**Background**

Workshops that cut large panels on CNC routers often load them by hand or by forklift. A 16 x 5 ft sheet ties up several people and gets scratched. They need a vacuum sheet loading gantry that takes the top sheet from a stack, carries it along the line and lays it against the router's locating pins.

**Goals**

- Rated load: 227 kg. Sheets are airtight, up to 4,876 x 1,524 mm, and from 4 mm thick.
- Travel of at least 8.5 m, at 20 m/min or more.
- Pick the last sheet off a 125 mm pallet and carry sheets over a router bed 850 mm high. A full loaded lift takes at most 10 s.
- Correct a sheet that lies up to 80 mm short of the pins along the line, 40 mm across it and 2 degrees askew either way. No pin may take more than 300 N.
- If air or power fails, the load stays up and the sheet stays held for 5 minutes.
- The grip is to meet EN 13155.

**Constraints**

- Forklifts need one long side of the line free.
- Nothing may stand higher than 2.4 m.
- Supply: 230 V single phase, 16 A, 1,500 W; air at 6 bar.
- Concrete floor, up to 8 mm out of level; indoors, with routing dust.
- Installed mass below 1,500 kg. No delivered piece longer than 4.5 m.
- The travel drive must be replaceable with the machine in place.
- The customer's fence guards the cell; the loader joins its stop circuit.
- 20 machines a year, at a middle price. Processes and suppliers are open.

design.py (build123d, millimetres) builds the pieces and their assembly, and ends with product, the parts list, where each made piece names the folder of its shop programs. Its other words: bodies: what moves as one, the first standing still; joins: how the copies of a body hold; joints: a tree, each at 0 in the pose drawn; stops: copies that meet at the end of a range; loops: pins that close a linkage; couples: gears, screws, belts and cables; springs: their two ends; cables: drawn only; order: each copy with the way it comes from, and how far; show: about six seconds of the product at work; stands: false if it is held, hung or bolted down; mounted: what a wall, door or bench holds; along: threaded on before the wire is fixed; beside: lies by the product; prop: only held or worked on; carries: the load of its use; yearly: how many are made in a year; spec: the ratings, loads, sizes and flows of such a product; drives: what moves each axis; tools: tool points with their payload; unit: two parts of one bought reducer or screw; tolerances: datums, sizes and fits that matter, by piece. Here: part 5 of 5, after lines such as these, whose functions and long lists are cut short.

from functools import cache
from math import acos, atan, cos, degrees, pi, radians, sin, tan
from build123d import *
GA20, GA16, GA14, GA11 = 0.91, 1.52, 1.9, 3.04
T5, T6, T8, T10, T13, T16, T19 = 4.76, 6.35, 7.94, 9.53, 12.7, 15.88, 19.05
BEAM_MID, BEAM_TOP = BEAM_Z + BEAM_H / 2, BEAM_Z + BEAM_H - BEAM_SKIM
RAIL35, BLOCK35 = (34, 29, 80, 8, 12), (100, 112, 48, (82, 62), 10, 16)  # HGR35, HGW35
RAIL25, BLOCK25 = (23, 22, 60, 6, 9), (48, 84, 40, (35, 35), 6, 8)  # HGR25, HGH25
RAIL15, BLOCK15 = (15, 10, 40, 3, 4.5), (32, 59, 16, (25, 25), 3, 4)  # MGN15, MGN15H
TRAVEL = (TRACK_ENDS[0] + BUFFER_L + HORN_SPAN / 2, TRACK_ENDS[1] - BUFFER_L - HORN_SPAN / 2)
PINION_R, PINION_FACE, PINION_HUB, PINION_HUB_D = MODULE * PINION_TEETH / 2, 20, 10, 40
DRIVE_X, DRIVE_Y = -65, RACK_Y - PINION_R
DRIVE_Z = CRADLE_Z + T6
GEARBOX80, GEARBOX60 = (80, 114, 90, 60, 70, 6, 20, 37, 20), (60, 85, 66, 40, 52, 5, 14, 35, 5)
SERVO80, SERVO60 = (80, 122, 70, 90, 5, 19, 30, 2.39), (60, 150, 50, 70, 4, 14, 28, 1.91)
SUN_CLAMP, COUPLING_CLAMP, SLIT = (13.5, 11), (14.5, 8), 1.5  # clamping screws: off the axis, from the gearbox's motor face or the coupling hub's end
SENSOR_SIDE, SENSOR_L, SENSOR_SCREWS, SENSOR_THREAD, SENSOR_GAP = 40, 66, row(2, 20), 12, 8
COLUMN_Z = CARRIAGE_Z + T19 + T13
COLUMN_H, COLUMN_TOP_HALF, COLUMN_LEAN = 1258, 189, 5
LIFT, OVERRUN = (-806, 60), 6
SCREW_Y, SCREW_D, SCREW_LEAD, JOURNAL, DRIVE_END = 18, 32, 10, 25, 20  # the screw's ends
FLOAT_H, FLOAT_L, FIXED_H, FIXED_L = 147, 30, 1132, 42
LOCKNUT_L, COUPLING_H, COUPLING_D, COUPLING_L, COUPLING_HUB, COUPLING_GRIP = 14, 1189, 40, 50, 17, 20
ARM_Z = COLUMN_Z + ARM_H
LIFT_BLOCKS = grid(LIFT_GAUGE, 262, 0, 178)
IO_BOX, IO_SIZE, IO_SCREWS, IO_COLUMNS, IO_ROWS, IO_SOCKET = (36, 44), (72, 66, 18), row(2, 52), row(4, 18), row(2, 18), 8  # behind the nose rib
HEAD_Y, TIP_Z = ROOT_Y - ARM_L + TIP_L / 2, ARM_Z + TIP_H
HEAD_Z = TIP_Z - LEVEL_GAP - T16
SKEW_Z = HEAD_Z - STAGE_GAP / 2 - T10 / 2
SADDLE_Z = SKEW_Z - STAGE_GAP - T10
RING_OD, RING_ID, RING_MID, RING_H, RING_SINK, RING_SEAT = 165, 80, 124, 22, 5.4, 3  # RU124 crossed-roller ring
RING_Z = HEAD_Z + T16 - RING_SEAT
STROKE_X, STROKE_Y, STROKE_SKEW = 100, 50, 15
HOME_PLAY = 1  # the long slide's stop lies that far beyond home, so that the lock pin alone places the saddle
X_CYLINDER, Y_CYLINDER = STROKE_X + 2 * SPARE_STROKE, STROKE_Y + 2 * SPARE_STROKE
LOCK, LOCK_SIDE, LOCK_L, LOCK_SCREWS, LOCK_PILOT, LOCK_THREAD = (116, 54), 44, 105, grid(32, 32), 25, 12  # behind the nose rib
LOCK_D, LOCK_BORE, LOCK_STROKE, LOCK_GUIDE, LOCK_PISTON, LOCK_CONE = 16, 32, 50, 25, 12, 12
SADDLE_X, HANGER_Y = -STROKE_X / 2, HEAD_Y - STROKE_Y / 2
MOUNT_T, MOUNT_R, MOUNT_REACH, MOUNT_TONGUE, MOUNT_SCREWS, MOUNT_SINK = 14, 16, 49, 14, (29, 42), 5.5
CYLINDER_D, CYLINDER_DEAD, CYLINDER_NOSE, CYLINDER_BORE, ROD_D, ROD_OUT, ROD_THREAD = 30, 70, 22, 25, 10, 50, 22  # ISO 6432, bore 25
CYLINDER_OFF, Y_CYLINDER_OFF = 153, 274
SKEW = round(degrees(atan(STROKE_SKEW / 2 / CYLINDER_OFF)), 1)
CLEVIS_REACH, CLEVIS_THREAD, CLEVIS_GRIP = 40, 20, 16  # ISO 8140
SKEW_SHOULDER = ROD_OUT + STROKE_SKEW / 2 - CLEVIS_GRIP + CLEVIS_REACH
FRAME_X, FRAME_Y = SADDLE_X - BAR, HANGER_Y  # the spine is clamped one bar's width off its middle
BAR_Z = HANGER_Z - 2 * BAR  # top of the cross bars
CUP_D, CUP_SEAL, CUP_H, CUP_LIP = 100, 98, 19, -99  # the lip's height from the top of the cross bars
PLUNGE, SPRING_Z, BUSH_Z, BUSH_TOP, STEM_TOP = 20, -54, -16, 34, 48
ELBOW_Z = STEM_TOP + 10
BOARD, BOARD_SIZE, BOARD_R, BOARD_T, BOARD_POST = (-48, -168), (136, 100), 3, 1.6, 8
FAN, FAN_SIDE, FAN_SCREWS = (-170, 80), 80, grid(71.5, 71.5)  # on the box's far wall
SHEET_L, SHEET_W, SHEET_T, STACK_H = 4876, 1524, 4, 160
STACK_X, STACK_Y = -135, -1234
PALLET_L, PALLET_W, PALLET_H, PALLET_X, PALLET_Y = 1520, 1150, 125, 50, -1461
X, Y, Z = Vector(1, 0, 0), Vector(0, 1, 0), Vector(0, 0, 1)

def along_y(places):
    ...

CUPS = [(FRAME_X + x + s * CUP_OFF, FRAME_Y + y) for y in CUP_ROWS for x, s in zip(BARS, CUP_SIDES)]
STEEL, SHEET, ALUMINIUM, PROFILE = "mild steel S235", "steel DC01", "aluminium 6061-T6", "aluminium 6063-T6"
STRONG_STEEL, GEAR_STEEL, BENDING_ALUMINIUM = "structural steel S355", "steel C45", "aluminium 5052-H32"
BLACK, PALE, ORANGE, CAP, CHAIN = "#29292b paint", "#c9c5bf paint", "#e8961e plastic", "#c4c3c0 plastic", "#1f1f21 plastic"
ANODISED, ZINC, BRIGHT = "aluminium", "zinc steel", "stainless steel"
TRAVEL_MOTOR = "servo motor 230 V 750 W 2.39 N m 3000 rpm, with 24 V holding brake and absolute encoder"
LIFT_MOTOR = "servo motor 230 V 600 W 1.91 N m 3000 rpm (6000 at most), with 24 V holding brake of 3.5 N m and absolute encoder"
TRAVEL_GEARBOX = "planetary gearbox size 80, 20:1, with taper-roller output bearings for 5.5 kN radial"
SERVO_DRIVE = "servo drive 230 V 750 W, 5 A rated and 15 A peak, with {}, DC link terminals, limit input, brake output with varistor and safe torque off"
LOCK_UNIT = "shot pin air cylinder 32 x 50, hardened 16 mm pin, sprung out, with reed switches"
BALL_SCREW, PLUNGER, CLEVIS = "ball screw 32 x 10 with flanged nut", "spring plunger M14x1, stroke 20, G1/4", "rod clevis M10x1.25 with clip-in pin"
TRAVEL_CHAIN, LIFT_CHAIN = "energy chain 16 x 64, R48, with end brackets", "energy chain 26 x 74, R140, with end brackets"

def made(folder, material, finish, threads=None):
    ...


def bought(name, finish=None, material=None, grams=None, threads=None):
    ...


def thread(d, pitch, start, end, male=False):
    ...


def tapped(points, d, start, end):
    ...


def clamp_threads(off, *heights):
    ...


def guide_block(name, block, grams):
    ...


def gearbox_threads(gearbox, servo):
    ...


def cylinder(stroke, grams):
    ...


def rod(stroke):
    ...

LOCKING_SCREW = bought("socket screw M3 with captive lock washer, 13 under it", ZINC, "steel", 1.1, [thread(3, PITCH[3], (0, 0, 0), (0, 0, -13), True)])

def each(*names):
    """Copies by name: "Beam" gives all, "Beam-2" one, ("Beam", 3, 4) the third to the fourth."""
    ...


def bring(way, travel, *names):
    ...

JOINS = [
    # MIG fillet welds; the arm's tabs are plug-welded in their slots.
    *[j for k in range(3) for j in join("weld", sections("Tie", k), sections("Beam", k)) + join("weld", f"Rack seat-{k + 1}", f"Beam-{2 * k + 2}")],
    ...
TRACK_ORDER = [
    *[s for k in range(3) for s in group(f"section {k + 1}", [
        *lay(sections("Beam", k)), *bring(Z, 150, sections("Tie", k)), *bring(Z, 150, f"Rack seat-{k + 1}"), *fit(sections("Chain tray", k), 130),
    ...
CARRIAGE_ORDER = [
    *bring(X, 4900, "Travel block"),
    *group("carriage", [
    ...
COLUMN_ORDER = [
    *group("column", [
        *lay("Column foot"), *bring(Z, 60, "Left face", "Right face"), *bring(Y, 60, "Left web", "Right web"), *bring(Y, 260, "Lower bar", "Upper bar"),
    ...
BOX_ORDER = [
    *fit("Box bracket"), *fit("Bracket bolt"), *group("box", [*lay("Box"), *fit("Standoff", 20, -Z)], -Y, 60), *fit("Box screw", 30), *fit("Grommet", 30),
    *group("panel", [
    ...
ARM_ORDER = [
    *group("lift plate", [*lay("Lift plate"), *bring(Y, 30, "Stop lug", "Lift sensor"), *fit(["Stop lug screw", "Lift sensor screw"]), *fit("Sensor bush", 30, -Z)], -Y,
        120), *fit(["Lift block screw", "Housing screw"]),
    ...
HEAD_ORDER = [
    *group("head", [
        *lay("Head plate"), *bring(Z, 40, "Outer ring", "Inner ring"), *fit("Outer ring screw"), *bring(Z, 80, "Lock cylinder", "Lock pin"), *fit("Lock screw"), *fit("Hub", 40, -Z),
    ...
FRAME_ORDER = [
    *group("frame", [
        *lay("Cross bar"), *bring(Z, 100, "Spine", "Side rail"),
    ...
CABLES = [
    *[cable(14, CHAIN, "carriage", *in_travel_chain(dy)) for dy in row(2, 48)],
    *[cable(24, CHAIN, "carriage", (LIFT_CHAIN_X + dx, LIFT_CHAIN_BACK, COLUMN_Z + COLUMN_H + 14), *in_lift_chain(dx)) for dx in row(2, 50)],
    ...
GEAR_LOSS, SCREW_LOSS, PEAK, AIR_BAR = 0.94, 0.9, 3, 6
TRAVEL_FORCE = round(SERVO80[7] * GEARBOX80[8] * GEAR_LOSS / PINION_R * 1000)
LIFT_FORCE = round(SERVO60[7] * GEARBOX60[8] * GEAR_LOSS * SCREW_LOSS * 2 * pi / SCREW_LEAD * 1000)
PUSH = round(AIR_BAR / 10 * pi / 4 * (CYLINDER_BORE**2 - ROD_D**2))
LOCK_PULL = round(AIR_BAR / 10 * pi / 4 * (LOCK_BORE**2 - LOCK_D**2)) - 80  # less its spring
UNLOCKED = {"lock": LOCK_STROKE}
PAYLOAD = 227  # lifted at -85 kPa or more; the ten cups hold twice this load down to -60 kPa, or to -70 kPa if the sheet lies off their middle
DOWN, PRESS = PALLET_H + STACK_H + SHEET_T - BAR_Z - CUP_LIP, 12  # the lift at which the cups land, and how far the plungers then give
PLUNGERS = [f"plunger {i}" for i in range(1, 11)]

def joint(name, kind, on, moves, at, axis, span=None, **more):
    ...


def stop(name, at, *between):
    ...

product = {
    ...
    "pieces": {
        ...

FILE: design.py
        "Top bumper": bought("urethane buffer ring 50 x 36 x 5", "black plastic", "TPU", 6),
        "Bottom bumper": bought("urethane buffer ring 50 x 36 x 10", "black plastic", "TPU", 12),
        "Lift gearbox": bought("planetary gearbox PLE60, 5:1", PALE, "aluminium", 650, gearbox_threads(GEARBOX60, SERVO60)),
        "Lift gearbox screw": bought("ISO4762 M5x20"),
        "Lift motor": bought(LIFT_MOTOR, "#333336 paint", "aluminium", 1600),
        "Lift motor screw": bought("ISO4762 M4x16"),
        "Bumper": bought("urethane bumper 70 x 92 x 18 with steel sleeves", ORANGE, "TPU", 140),
        "Bumper screw": bought("ISO4762 M6x16"),
        "Lift flag": made("lift_flag", STEEL, BLACK),
        "Lift flag screw": bought("ISO7380 M5x10"),
        "Air unit": bought("filter regulator G1/4 with gauge and hand dump valve", "grey paint", "aluminium", 520),
        "Dump valve": bought("monitored air dump valve G1/4, 24 V 2 W, with soft start and silencer", "grey paint", "aluminium", 480),
        "Air unit screw": bought("ISO7380 M6x10"),
        "Hose grommet": bought("hose grommet 52", "black rubber", "rubber", 15),
        "Lift chain": bought(LIFT_CHAIN, CHAIN, "PA6-GF30", 1150),
        "Chain foot screw": bought("ISO4762 M5x20"),
        "Box bracket": made("box_bracket", STEEL, PALE),
        "Bracket bolt": bought("ISO4762 M10x20", "blackened steel"),
        "Box": made("box", SHEET, PALE),
        "Grommet": bought("cable entry grommet 64 with strain relief", "black rubber", "rubber", 20),
        "Standoff": bought("STANDOFF M6x8"),
        "Panel": made("panel", STEEL, ZINC),
        "Box screw": bought("ISO7380 M6x10"),
        "Standoff screw": bought("ISO4762 M6x12"),
        "Travel servo drive": bought(SERVO_DRIVE.format("mains filter"), "dark grey plastic", "PC-ABS V0", 1200),
        "Lift servo drive": bought(SERVO_DRIVE.format("brake chopper"), "dark grey plastic", "PC-ABS V0", 1200),
        "Braking resistor": bought("braking resistor 50 ohm 200 W with thermal cut-out", ANODISED, "aluminium", 260),
        "DIN rail": bought("top-hat rail 35 x 7.5", ZINC, "steel", 80),
        "Panel screw": bought("ISO7380 M4x8"),
        "Breaker": bought("circuit breaker 2-pole 16 A with 30 mA residual-current trip, type F", "white plastic", "PA6-GF30 V0", 220),
        "Contactor": bought("contactor 230 V 16 A, 24 V coil", "grey plastic", "PA6-GF30 V0", 240),
        "Power supply": bought("power supply 230 V to 24 V 5 A", ANODISED, "aluminium", 500),
        "Safety relay": bought("two-channel safety relay 24 V with delayed contacts", "yellow plastic", "PC V0", 190),
        "Terminals": bought("terminal blocks 2.5 mm2 with earth terminal", "grey plastic", "PA6 V0", 70),
        "Board post": bought("hexagon post M3 x 8, male and female", "brass", "brass", 2, [thread(3, 0.5, (0, 0, 0), (0, 0, -5), True), *tapped([(0, 0)], 3, BOARD_POST, BOARD_POST - 6)]),
        "Interface board": made("interface_board", "FR4", "green plastic"),
        "Board screw": bought("ISO4762 M3x6"),
        "Fan": bought("filter fan 80 mm, 24 V 2 W", "#8d8780 plastic", "PBT-GF30", 90, tapped(FAN_SCREWS, 4, 0, 10)),
        "Fan screw": bought("ISO7380 M4x10", ZINC),
        "Stop button": bought("emergency stop head 22 mm", "red plastic", "PA6", 35, [thread(22, 1.5, (0, 0, 0), (0, 0, -12), True)]),
        "Stop contacts": bought("emergency stop switch block, two break contacts", "black plastic", "PA6 V0", 40, [thread(22, 1.5, (0, 0, -GA16), (0, 0, -12 - GA16))]),
        "Isolator knob": bought("isolator handle 22 mm", "black plastic", "PA6", 30, [thread(22, 1.5, (0, 0, 0), (0, 0, -12), True)]),
        "Isolator": bought("isolator switch 2-pole 230 V 20 A", "grey plastic", "PA6 V0", 70, [thread(22, 1.5, (0, 0, -GA16), (0, 0, -12 - GA16))]),
        "Sounder head": bought("flashing sounder head 22 mm", "yellow plastic", "PC", 20, [thread(22, 1.5, (0, 0, 0), (0, 0, -12), True)]),
        "Sounder": bought("alarm sounder 24 V 1 W with back-up capacitor, sounds when its input drops", "black plastic", "PA6 V0", 60, [thread(22, 1.5, (0, 0, -GA16), (0, 0, -12 - GA16))]),
        "Lid": made("lid", SHEET, PALE),
        "Lid nut": bought("CLINCH M4"),
        "Lid screw": bought("ISO7380 M4x8", ZINC),
        "Earth stud": bought("STUD M5x10", PALE),
        "Travel gearbox output": bought(TRAVEL_GEARBOX, BRIGHT, "steel", 800),
        "Pinion": made("pinion", GEAR_STEEL, "blackened steel"),
        "Pinion set screw": bought("ISO4026 M5x8"),
        "Travel rotor": bought(TRAVEL_MOTOR, BRIGHT, "steel", 700),
        "Travel gearbox input": bought(TRAVEL_GEARBOX, BRIGHT, "steel", 200, clamp_threads(SUN_CLAMP[0], GEARBOX80[1] - SUN_CLAMP[1])),
        "Travel clamp screw": bought("ISO4762 M4x10"),
        "Ball screw": bought(BALL_SCREW, BRIGHT, "steel", 6200, [thread(JOURNAL, 1.5, (0, 0, COUPLING_H - 1), (0, 0, FIXED_H + FIXED_L - 2), True)]),
        "Floating rings": bought("ball screw support bearing BF25", BRIGHT, "steel", 130),
        "Fixed rings": bought("ball screw support bearing BK25, paired angular contact", BRIGHT, "steel", 200),
        "Screw locknut": bought("bearing locknut M25x1.5", "blackened steel", "steel", 65, [thread(JOURNAL, 1.5, (0, 0, 0), (0, 0, LOCKNUT_L))]),
        "Screw key": bought("parallel key DIN 6885 A 6 x 6 x 16", BRIGHT, "steel", 4),
        "Coupling": bought("jaw coupling 40 x 50, keyed clamping hubs 14 and 20, 21 N m (42 at most)", ANODISED, "aluminium", 120,
            clamp_threads(*COUPLING_CLAMP, COUPLING_L - COUPLING_CLAMP[1])),
        "Coupling screw": bought("ISO4762 M4x12"),
        "Lift gearbox output": bought("planetary gearbox PLE60, 5:1", BRIGHT, "steel", 280),
        "Lift rotor": bought(LIFT_MOTOR, BRIGHT, "steel", 520),
        "Lift gearbox input": bought("planetary gearbox PLE60, 5:1", BRIGHT, "steel", 180, clamp_threads(SUN_CLAMP[0], GEARBOX60[1] - SUN_CLAMP[1])),
        "Lift clamp screw": bought("ISO4762 M4x10"),
        "Lift block": guide_block("HGH25", BLOCK25, 510),
        "Ball nut": bought(BALL_SCREW, BRIGHT, "steel", 850),
        "Nut housing": made("nut_housing", ALUMINIUM, ANODISED),
        "Ball nut screw": bought("ISO7380 M8x30"),  # low heads leave the bottom bumper its stroke
        "Lift plate": made("lift_plate", STEEL, BLACK),
        "Lift block screw": bought("ISO10642 M6x25"),
        "Housing screw": bought("ISO10642 M10x35"),
        "Stop lug": made("stop_lug", STEEL, BLACK),
        "Stop lug screw": bought("ISO10642 M8x30"),
        "Lift sensor": bought("inductive switch 40 x 40, 24 V, flush, 15 mm range", ORANGE, "PBT-GF30", 150, tapped(along_y(SENSOR_SCREWS), 5, 0, SENSOR_THREAD)),
        "Lift sensor screw": bought("ISO10642 M5x30"),
        "Sensor bush": bought("cable bush 24", "black rubber", "rubber", 4),
        "Arm root": made("arm_root", STEEL, BLACK),
        "Root bolt": bought("ISO4762 M12x30", "blackened steel"),
        "Strap": made("strap", STEEL, BLACK),
        "Strap bolt": bought("ISO4762 M12x35", "blackened steel"),
        "Strap screw": bought("ISO4762 M6x8", "blackened steel"),
        "Arm side": made("arm_side", STEEL, BLACK),
        "Arm screw": bought("ISO7380 M6x8", ZINC),
        "Arm top": made("arm_top", STEEL, BLACK),
        "Arm bottom": made("arm_bottom", STEEL, BLACK),
        "Root rib": made("root_rib", STEEL, BLACK),
        "Middle rib": made("middle_rib", STEEL, BLACK),
        "Nose rib": made("nose_rib", STEEL, BLACK),
        "Tip plate": made("tip_plate", STEEL, BLACK),
        "Tip gusset": made("tip_gusset", STEEL, BLACK),
        "Valve terminal": bought("valve terminal 24 V 6 W: three 5/3 valves, open in the middle, with exhaust throttles, one 3/2 valve, pressure switch and bus node; coils on a supply of their own",
            "black plastic", "PA6-GF30", 560),
        "Valve screw": bought("ISO4762 M5x20", "blackened steel"),
        "Sensor box": bought("sensor and output box 24 V, eight M8 sockets", "black plastic", "PA6-GF30", 130, tapped(along_y(IO_SCREWS), 5, 0, 12)),
        "Sensor box screw": bought("ISO7380 M5x16", "blackened steel"),
        "Lift chain end": bought(LIFT_CHAIN, CHAIN, "PA6-GF30", 22),
        "Chain ear screw": bought("ISO4762 M5x16", "blackened steel"),
        "Head plate": made("head_plate", ALUMINIUM, ANODISED),
        "Pull screw": bought("ISO4762 M10x40", "blackened steel"),
        "Push screw": bought("ISO4762 M10x30", "blackened steel"),
        "Outer ring": bought("crossed-roller bearing RU124, sealed", BRIGHT, "steel", 1500),
        "Outer ring screw": bought("ISO4762 M5x25"),
        "Skew cylinder": cylinder(STROKE_SKEW, 200),
        "Skew rod": rod(STROKE_SKEW),
        "Clevis": bought(CLEVIS, ZINC, "steel", 75, [thread(ROD_D, 1.25, (0, 0, 0), (0, 0, CLEVIS_THREAD))]),
        "Clevis pin": bought(CLEVIS, ZINC, "steel", 12),
        "Lock cylinder": bought(LOCK_UNIT, "#333336 paint", "aluminium", 430, tapped(LOCK_SCREWS, 5, 0, LOCK_THREAD)),
        "Lock pin": bought(LOCK_UNIT, "chrome", "steel", 200),
        "Lock screw": bought("ISO10642 M5x25"),
        "Lock bush": bought("hardened locating bush 16 x 22 x 9.5", BRIGHT, "steel", 13),
        "Stop sleeve": bought("spacer 16 x 10.5 x 15", ZINC, "steel", 13),
        "Stop screw": bought("ISO4762 M10x25", ZINC),
        "Inner ring": bought("crossed-roller bearing RU124, sealed", BRIGHT, "steel", 1100),
        "Inner ring screw": bought("ISO4762 M5x40"),
        "Hub": made("hub", ALUMINIUM, ANODISED),
        "Skew plate": made("skew_plate", STRONG_STEEL, ZINC),
        "Long rail": bought("profile rail MGN15, 400 long", BRIGHT, "steel", 425),
        "Long rail screw": bought("ISO4762 M3x12"),
        "Long cylinder": cylinder(X_CYLINDER, 270),
        "Long block": guide_block("MGN15H", BLOCK15, 92),
        "Long block screw": LOCKING_SCREW,
        "Saddle": made("saddle", STRONG_STEEL, ZINC),
        "Long rod": rod(X_CYLINDER),
        "Long lug screw": bought("ISO4762 M5x20", ZINC),
        "Cross rail": bought("profile rail MGN15, 260 long", BRIGHT, "steel", 275),
        "Cross rail screw": bought("ISO4762 M3x12"),
        "Cross cylinder": cylinder(Y_CYLINDER, 230),
        "Earth washer": bought("serrated lock washer 5.3", ZINC, "spring steel", 0.4),
        "Earth lug": bought("earth ring terminal 2.5 mm2, 5.3 eye", "tin", "copper", 2),
        "Earth screw": bought("ISO7380 M5x10", ZINC),
        "Earth nut": bought("ISO4032 M5"),
        "Cylinder mount": made("cylinder_mount", ALUMINIUM, ANODISED),
        "Nose nut": bought("cylinder nose nut M22x1.5", ZINC, "steel", 18, [thread(CYLINDER_NOSE, 1.5, (0, 0, 0), (0, 0, 8))]),
        "Mount screw": bought("ISO4762 M5x16", ZINC),
        "Rod lug": made("rod_lug", ALUMINIUM, ANODISED, [thread(ROD_D, 1.25, (0, 0, 0), (0, 0, MOUNT_T))]),
        "Rod nut": bought("ISO4035 M10x1.25"),
        "Cross block": guide_block("MGN15H", BLOCK15, 92),
        "Cross block screw": LOCKING_SCREW,
        "Hanger plate": made("hanger_plate", ALUMINIUM, ANODISED),
        "Cross rod": rod(Y_CYLINDER),
        "Cross lug screw": bought("ISO10642 M5x20"),
        "Spine": made("spine", PROFILE, ANODISED),
        "Side rail": made("side_rail", PROFILE, ANODISED),
        "Cross bar": made("cross_bar", PROFILE, ANODISED),
        "Spine cap": bought("profile end cap 90 x 90", CAP, "PP", 32),
        "Bar cap": bought("profile end cap 45 x 45", CAP, "PP", 8),
        "Gusset": made("gusset", BENDING_ALUMINIUM, ANODISED),
        "Corner bracket": bought("die-cast corner bracket 45 x 45", ANODISED, "aluminium", 55),
        "Slot nut": bought("slot nut M8 for slot 10", ZINC, "steel", 18, tapped([(0, 0)], 8, -0.6, -11)),
        "Gusset screw": bought("ISO7380 M8x16", ZINC),
        "Head gusset screw": bought("ISO7380 M8x16", ZINC),
        "Hanger screw": bought("ISO7380 M8x14", ZINC),
        "Bracket screw": bought("ISO7380 M8x16", ZINC),
        "Cup plate": made("cup_plate", ALUMINIUM, ANODISED),
        "Cup plate screw": bought("ISO7380 M8x16", ZINC),
        "Plunger bush": bought(PLUNGER, "blackened steel", "steel", 40, [thread(14, 1, (0, 0, BUSH_Z), (0, 0, BUSH_TOP), True)]),
        "Plunger nut": bought(PLUNGER, "brass", "brass", 20, [thread(14, 1, (0, 0, 0), (0, 0, -BUSH_Z))]),
        "Plunger lock nut": bought(PLUNGER, "brass", "brass", 12, [thread(14, 1, (0, 0, 0), (0, 0, 7))]),
        "Plunger spring": bought(PLUNGER, "blackened steel", "spring steel", 3),
        "Tee": bought("push-in tee 6 mm with flow valve, on a slot clip", "black plastic", "PA6", 9),
        "Blanking plug": bought("push-in blanking plug 6 mm", "black plastic", "PA6", 1),
        "Reservoir": bought("vacuum reservoir 3.6 l, 80 x 800, on two feet", ANODISED, "aluminium", 1300),
        "Reservoir screw": bought("ISO4762 M6x16"),
        "Ejector": bought("vacuum ejector unit 24 V 3 W, -90 kPa, with check valve, reservoir port, latching grip and blow-off valve, and vacuum switch with display", "dark grey plastic",
            "PA6-GF30", 300),
        "Small slot nut": bought("slot nut M6 for slot 10", ZINC, "steel", 19, tapped([(0, 0)], 6, -0.6, -11)),
        "Ejector screw": bought("ISO4762 M6x16"),
        "Stack sensor": bought("laser distance sensor 24 V, 50 to 1000 mm", PALE, "aluminium", 70),
        "Stack sensor screw": bought("ISO4762 M6x20"),
        "Plunger stem": bought(PLUNGER, "#3a3a3c paint", "steel", 75, [thread(8, 1, (0, 0, STEM_TOP), (0, 0, BUSH_TOP), True), thread(5, 0.8, (0, 0, STEM_TOP), (0, 0, STEM_TOP - 6)),
            thread(13.16, 1.337, (0, 0, CUP_LIP + CUP_H), (0, 0, CUP_LIP + CUP_H + 10))]),
        "Plunger collar": bought(PLUNGER, "brass", "brass", 10, [thread(8, 1, (0, 0, 0), (0, 0, 6))]),
        "Cup": bought("flat suction cup 100, G1/4", "#1b5fe0 rubber", "rubber NBR", 60, [thread(13.16, 1.337, (0, 0, CUP_H), (0, 0, CUP_H + 8), True)]),
        "Elbow": bought("push-in elbow M5 to 6 mm", "white plastic", "PBT-GF30", 6, [thread(5, 0.8, (0, 0, 0), (0, 0, -4), True)]),
    },
    "bodies": {
        "track": [],
        "sheet": each("Top sheet"),
        "carriage": each("Travel block", "Carriage plate", "Travel block screw", "Travel chain end", "Tow screw", "Tow nut", "Travel sensor", "Travel sensor screw", "Riser bush", "Cradle",
            "Cradle nut", "Cradle washer", "Cradle screw", "Pinion guard", "Guard screw", "Travel gearbox", "Travel gearbox screw", "Travel motor", "Travel motor screw",
            "Column foot", "Column bolt", "Column dowel", "Right face", "Left face", "Right side", "Left side", "Right web", "Left web", "Column back", "Column top", "Lower bar",
            "Upper bar", "Shelf", "Shelf screw", "Arm prop", "Prop screw", "Window bush", "Motor grommet", "Lift rail", "Lift rail screw", "Floating support", "Fixed support", "Support shim",
            "Support screw", "Top bumper", "Bottom bumper", "Lift gearbox", "Lift gearbox screw", "Lift motor", "Lift motor screw", "Bumper", "Bumper screw", "Lift flag",
            "Lift flag screw", "Air unit", "Dump valve", "Air unit screw", "Hose grommet", "Lift chain", "Chain foot screw", "Box bracket", "Bracket bolt", "Box", "Grommet",
            "Standoff", "Panel", "Box screw", "Standoff screw", "Travel servo drive", "Lift servo drive", "Braking resistor", "DIN rail", "Panel screw", "Breaker", "Contactor", "Power supply",
            "Safety relay", "Terminals", "Board post", "Interface board", "Board screw", "Fan", "Fan screw", "Stop button", "Stop contacts", "Isolator knob", "Isolator", "Lid",
            "Sounder head", "Sounder", "Lid nut", "Lid screw", "Earth stud", ("Earth washer", 2, 4), ("Earth lug", 2, 4), ("Earth screw", 2, 3), ("Earth nut", 2, 3)),
        "pinion": each("Travel gearbox output", "Pinion", "Pinion set screw"),
        "travel rotor": each("Travel rotor", "Travel gearbox input", "Travel clamp screw"),
        "screw": each("Ball screw", "Floating rings", "Fixed rings", "Screw locknut", "Screw key", "Coupling", "Coupling screw", "Lift gearbox output"),
        "lift rotor": each("Lift rotor", "Lift gearbox input", "Lift clamp screw"),
        "arm": each("Lift block", "Ball nut", "Nut housing", "Ball nut screw", "Lift plate", "Lift block screw", "Housing screw", "Stop lug", "Stop lug screw", "Lift sensor",
            "Lift sensor screw", "Sensor bush", "Arm root", "Root bolt", "Strap", "Strap bolt", "Strap screw", "Arm side", "Arm screw", "Arm top", "Arm bottom", "Root rib",
            "Middle rib", "Nose rib", "Tip plate", "Tip gusset", "Valve terminal", "Valve screw", "Lift chain end", "Chain ear screw", "Head plate", "Pull screw", "Push screw",
            "Outer ring", "Outer ring screw", "Skew cylinder", "Cylinder mount-1", "Nose nut-1", ("Mount screw", 1, 2), "Sensor box", "Sensor box screw", "Lock cylinder", "Lock screw"),
        "lock pin": each("Lock pin"),
        "skew rod": each("Skew rod", "Clevis", "Clevis pin", "Rod nut-3"),
        "skew table": each("Inner ring", "Inner ring screw", "Hub", "Skew plate", "Long rail", "Long rail screw", "Long cylinder", "Cylinder mount-2", "Nose nut-2", ("Mount screw", 3, 4),
            "Lock bush-1", ("Stop sleeve", 1, 2), ("Stop screw", 1, 2)),
        "saddle": each("Long block", "Long block screw", "Saddle", "Long rod", "Long lug screw", "Cross rail", "Cross rail screw", "Cross cylinder", "Cylinder mount-3", "Nose nut-3",
            ("Mount screw", 5, 6), "Rod lug-1", "Rod nut-1", "Lock bush-2", "Stop sleeve-3", "Stop screw-3"),
        "frame": each("Cross block", "Cross block screw", "Hanger plate", "Cross rod", "Cross lug screw", "Spine", "Side rail", "Cross bar", "Spine cap", "Bar cap", "Gusset",
            "Corner bracket", "Slot nut", "Gusset screw", "Head gusset screw", "Hanger screw", "Bracket screw", "Cup plate", "Cup plate screw", "Plunger bush", "Plunger nut",
            "Plunger lock nut", "Plunger spring", "Tee", "Ejector", "Small slot nut", "Ejector screw", "Stack sensor", "Stack sensor screw", "Rod lug-2", "Rod nut-2",
            "Blanking plug", "Reservoir", "Reservoir screw"),
        **{name: [f"{piece}-{i + 1}" for piece in ("Plunger stem", "Plunger collar", "Cup", "Elbow")] for i, name in enumerate(PLUNGERS)},
    },
    "joins": JOINS,
    "joints": [
        joint("travel", "slide", "track", "carriage", (0, 0, BEAM_TOP + RAIL35[1]), X, TRAVEL),
        joint("pinion", "hinge", "carriage", "pinion", (DRIVE_X, DRIVE_Y, DRIVE_Z), Z),
        joint("travel rotor", "hinge", "carriage", "travel rotor", (DRIVE_X, DRIVE_Y, DRIVE_Z + GEARBOX80[1]), Z),
        joint("lift", "slide", "carriage", "arm", (0, 0, ARM_Z + LIFT_BLOCKS[0][1]), Z, LIFT),
        joint("lift screw", "hinge", "carriage", "screw", (0, SCREW_Y, COLUMN_Z + FIXED_H + FIXED_L / 2), Z),
        joint("lift rotor", "hinge", "carriage", "lift rotor", (0, SCREW_Y, COLUMN_Z + COLUMN_H + GEARBOX60[1]), Z),
        joint("lock", "slide", "arm", "lock pin", (LOCK[0], HEAD_Y + LOCK[1], HEAD_Z + T16), Z, (0, LOCK_STROKE)),
        joint("skew", "hinge", "arm", "skew table", (0, HEAD_Y, RING_Z + RING_H / 2), Z, (-SKEW, SKEW), after=UNLOCKED),
        joint("skew rod", "slide", "arm", "skew rod", (SKEW_SHOULDER, HEAD_Y + CYLINDER_OFF, SKEW_Z + T10 / 2), -X, (-STROKE_SKEW / 2, STROKE_SKEW / 2), after=UNLOCKED),
        joint("shift along", "slide", "skew table", "saddle", (SADDLE_X, HEAD_Y, SKEW_Z - RAIL15[1]), X, (-HOME_PLAY, STROKE_X), after=UNLOCKED),
        joint("shift across", "slide", "saddle", "frame", (SADDLE_X, HANGER_Y, SADDLE_Z - RAIL15[1]), Y, (0, STROKE_Y)),
        *[joint(name, "slide", "frame", name, (*cup, BAR_Z), Z, (0, PLUNGE)) for name, cup in zip(PLUNGERS, CUPS)],
        # No axis: the sheet lies loose on the stack, and only vacuum holds it to the frame
        joint("sheet", "slide", "frame", "sheet", (STACK_X, STACK_Y, PALLET_H + STACK_H), Z, (0, PRESS - DOWN), loose=True),
    ],
    "stops": [
        stop("travel", TRAVEL[0], "Carriage plate-1", "Buffer-1"), stop("travel", TRAVEL[1], "Carriage plate-1", "Buffer-4"),
        stop("lift", LIFT[0], "Ball nut-1", "Bottom bumper-1"), stop("lift", LIFT[0], "Stop lug-1", "Bumper-1"), stop("lift", LIFT[1], "Ball nut-1", "Top bumper-1"),
        stop("shift along", -HOME_PLAY, "Saddle-1", "Stop screw-2"), stop("shift along", STROKE_X, "Saddle-1", "Stop screw-1"),
        *[stop("shift across", at, "Hanger plate-1", "Stop screw-3") for at in (0, STROKE_Y)], *[stop("lock", at, "Lock pin-1", "Lock cylinder-1") for at in (0, LOCK_STROKE)],
        *[s for i, name in enumerate(PLUNGERS, 1) for s in (stop(name, 0, f"Plunger collar-{i}", f"Plunger bush-{i}"), stop(name, PLUNGE, f"Plunger stem-{i}", f"Plunger bush-{i}"))],
    ],
    "loops": [{"between": ["skew table", "skew rod"], "type": "slot", "at": (0, HEAD_Y + CYLINDER_OFF, SKEW_Z + T10 / 2), "axis": list(Z), "along": list(Y)}],
    "couples": [
        {"follows": "pinion", "drive": "travel", "ratio": degrees(1 / PINION_R), "between": ["Pinion-1", "Rack-1"]},
        {"follows": "travel rotor", "drive": "pinion", "ratio": GEARBOX80[8], "between": ["Travel gearbox input-1", "Travel gearbox output-1"], "unit": True},
        {"follows": "lift screw", "drive": "lift", "ratio": -360 / SCREW_LEAD, "between": ["Ball screw-1", "Ball nut-1"], "unit": True},
        {"follows": "lift rotor", "drive": "lift screw", "ratio": GEARBOX60[8], "between": ["Lift gearbox input-1", "Lift gearbox output-1"], "unit": True},
    ],
    "drives": [
        {"joint": "travel", "by": ["Travel motor-1", "Travel rotor-1"], "rated": TRAVEL_FORCE, "peak": PEAK * TRAVEL_FORCE, "speed": 417, "brake": True},
        # The lift's speed is that at the motor's rated turns; empty, it runs at 150.
        {"joint": "lift", "by": ["Lift motor-1", "Lift rotor-1"], "rated": LIFT_FORCE, "peak": PEAK * LIFT_FORCE, "speed": 100, "brake": True},
        {"joint": "lock", "by": ["Lock cylinder-1", "Lock pin-1"], "rated": LOCK_PULL, "peak": LOCK_PULL, "speed": 200},
        # The head is locked to pick and to travel. Over the bed the lock is drawn and the slides push the sheet against the router's pins, which set its place and, the skew being vented,
        # its angle. At 40 mm/s a full sheet brings 0.23 J to a stop, too much for a fixed pin:
        # the throttles are still to be set slower, by trial on a pin. The long cylinder is vented while the lock's cone draws the saddle home, and filled
        # toward home again before the lock is drawn.
        {"joint": "skew", "by": ["Skew cylinder-1", "Skew rod-1"], "rated": round(PUSH * CYLINDER_OFF / 1000), "peak": round(PUSH * CYLINDER_OFF / 1000), "speed": 1.5},
        {"joint": "shift along", "by": ["Long cylinder-1", "Long rod-1"], "rated": PUSH, "peak": PUSH, "speed": 40},
        {"joint": "shift across", "by": ["Cross cylinder-1", "Cross rod-1"], "rated": PUSH, "peak": PUSH, "speed": 40},
    ],
    "tools": [{"on": "Spine-1", "at": (FRAME_X, FRAME_Y, BAR_Z + CUP_LIP), "payload_kg": PAYLOAD}],
    "carries": [{"on": each("Cup plate"), "newtons": round(PAYLOAD * 9.81)}],
    "springs": [{"copy": f"Plunger spring-{i}", "from": ["frame", (*cup, BAR_Z + BUSH_Z)], "to": [name, (*cup, BAR_Z + SPRING_Z)]} for i, (name, cup) in enumerate(zip(PLUNGERS, CUPS), 1)],
    "cables": CABLES,
    # The splices' dowel holes are reamed with the sections bolted up and their rail seats in line.
    "tolerances": {"together": [["Splice plate", "Beam"]]},
    "order": [*TRACK_ORDER, *CARRIAGE_ORDER, *COLUMN_ORDER, *BOX_ORDER, *ARM_ORDER, *HEAD_ORDER, *FRAME_ORDER, *bring(-Y, 1600, "Pallet"), *bring(-Y, 1600, "Sheet stack"),
        *bring(-Y, 1600, "Top sheet")],
    "show": [
        {"move": {"lift": DOWN, "sheet": -DOWN}, "seconds": 1.3},
        {"move": {"lift": DOWN - PRESS, "sheet": PRESS - DOWN, **dict.fromkeys(PLUNGERS, PRESS)}, "seconds": 0.3},
        {"move": {"lift": DOWN, "sheet": -DOWN, **dict.fromkeys(PLUNGERS, 0)}, "seconds": 0.3},
        {"move": {"lift": LIFT[1] - 2 * OVERRUN}, "seconds": 1.3},
        {"move": {"travel": -5000}, "seconds": 2},
        {"move": UNLOCKED, "seconds": 0.25},
        {"move": {"skew": 2, "shift along": STROKE_X, "shift across": STROKE_Y}, "seconds": 0.8},
        {"move": {"lift": -40}, "seconds": 0.5},
    ],
    "stands": False,
    # The floor holds the anchors; the jack screws only stand on it
    "mounted": each("Anchor", "Jack screw"),
    "beside": each("Pallet", "Sheet stack"),
    # The flow's 0.9 bar is a vacuum, not a pressure
    "spec": {"grams": 1340000, "volts": 230, "watts": 1500,
             "flows": [{"of": "air", "bar": 0.9, "in": (*CUPS[0], BAR_Z + CUP_LIP + CUP_H), "out": (CUPS[0][0] + 6, CUPS[0][1], BAR_Z + ELBOW_Z), "bore": 2}]},
}
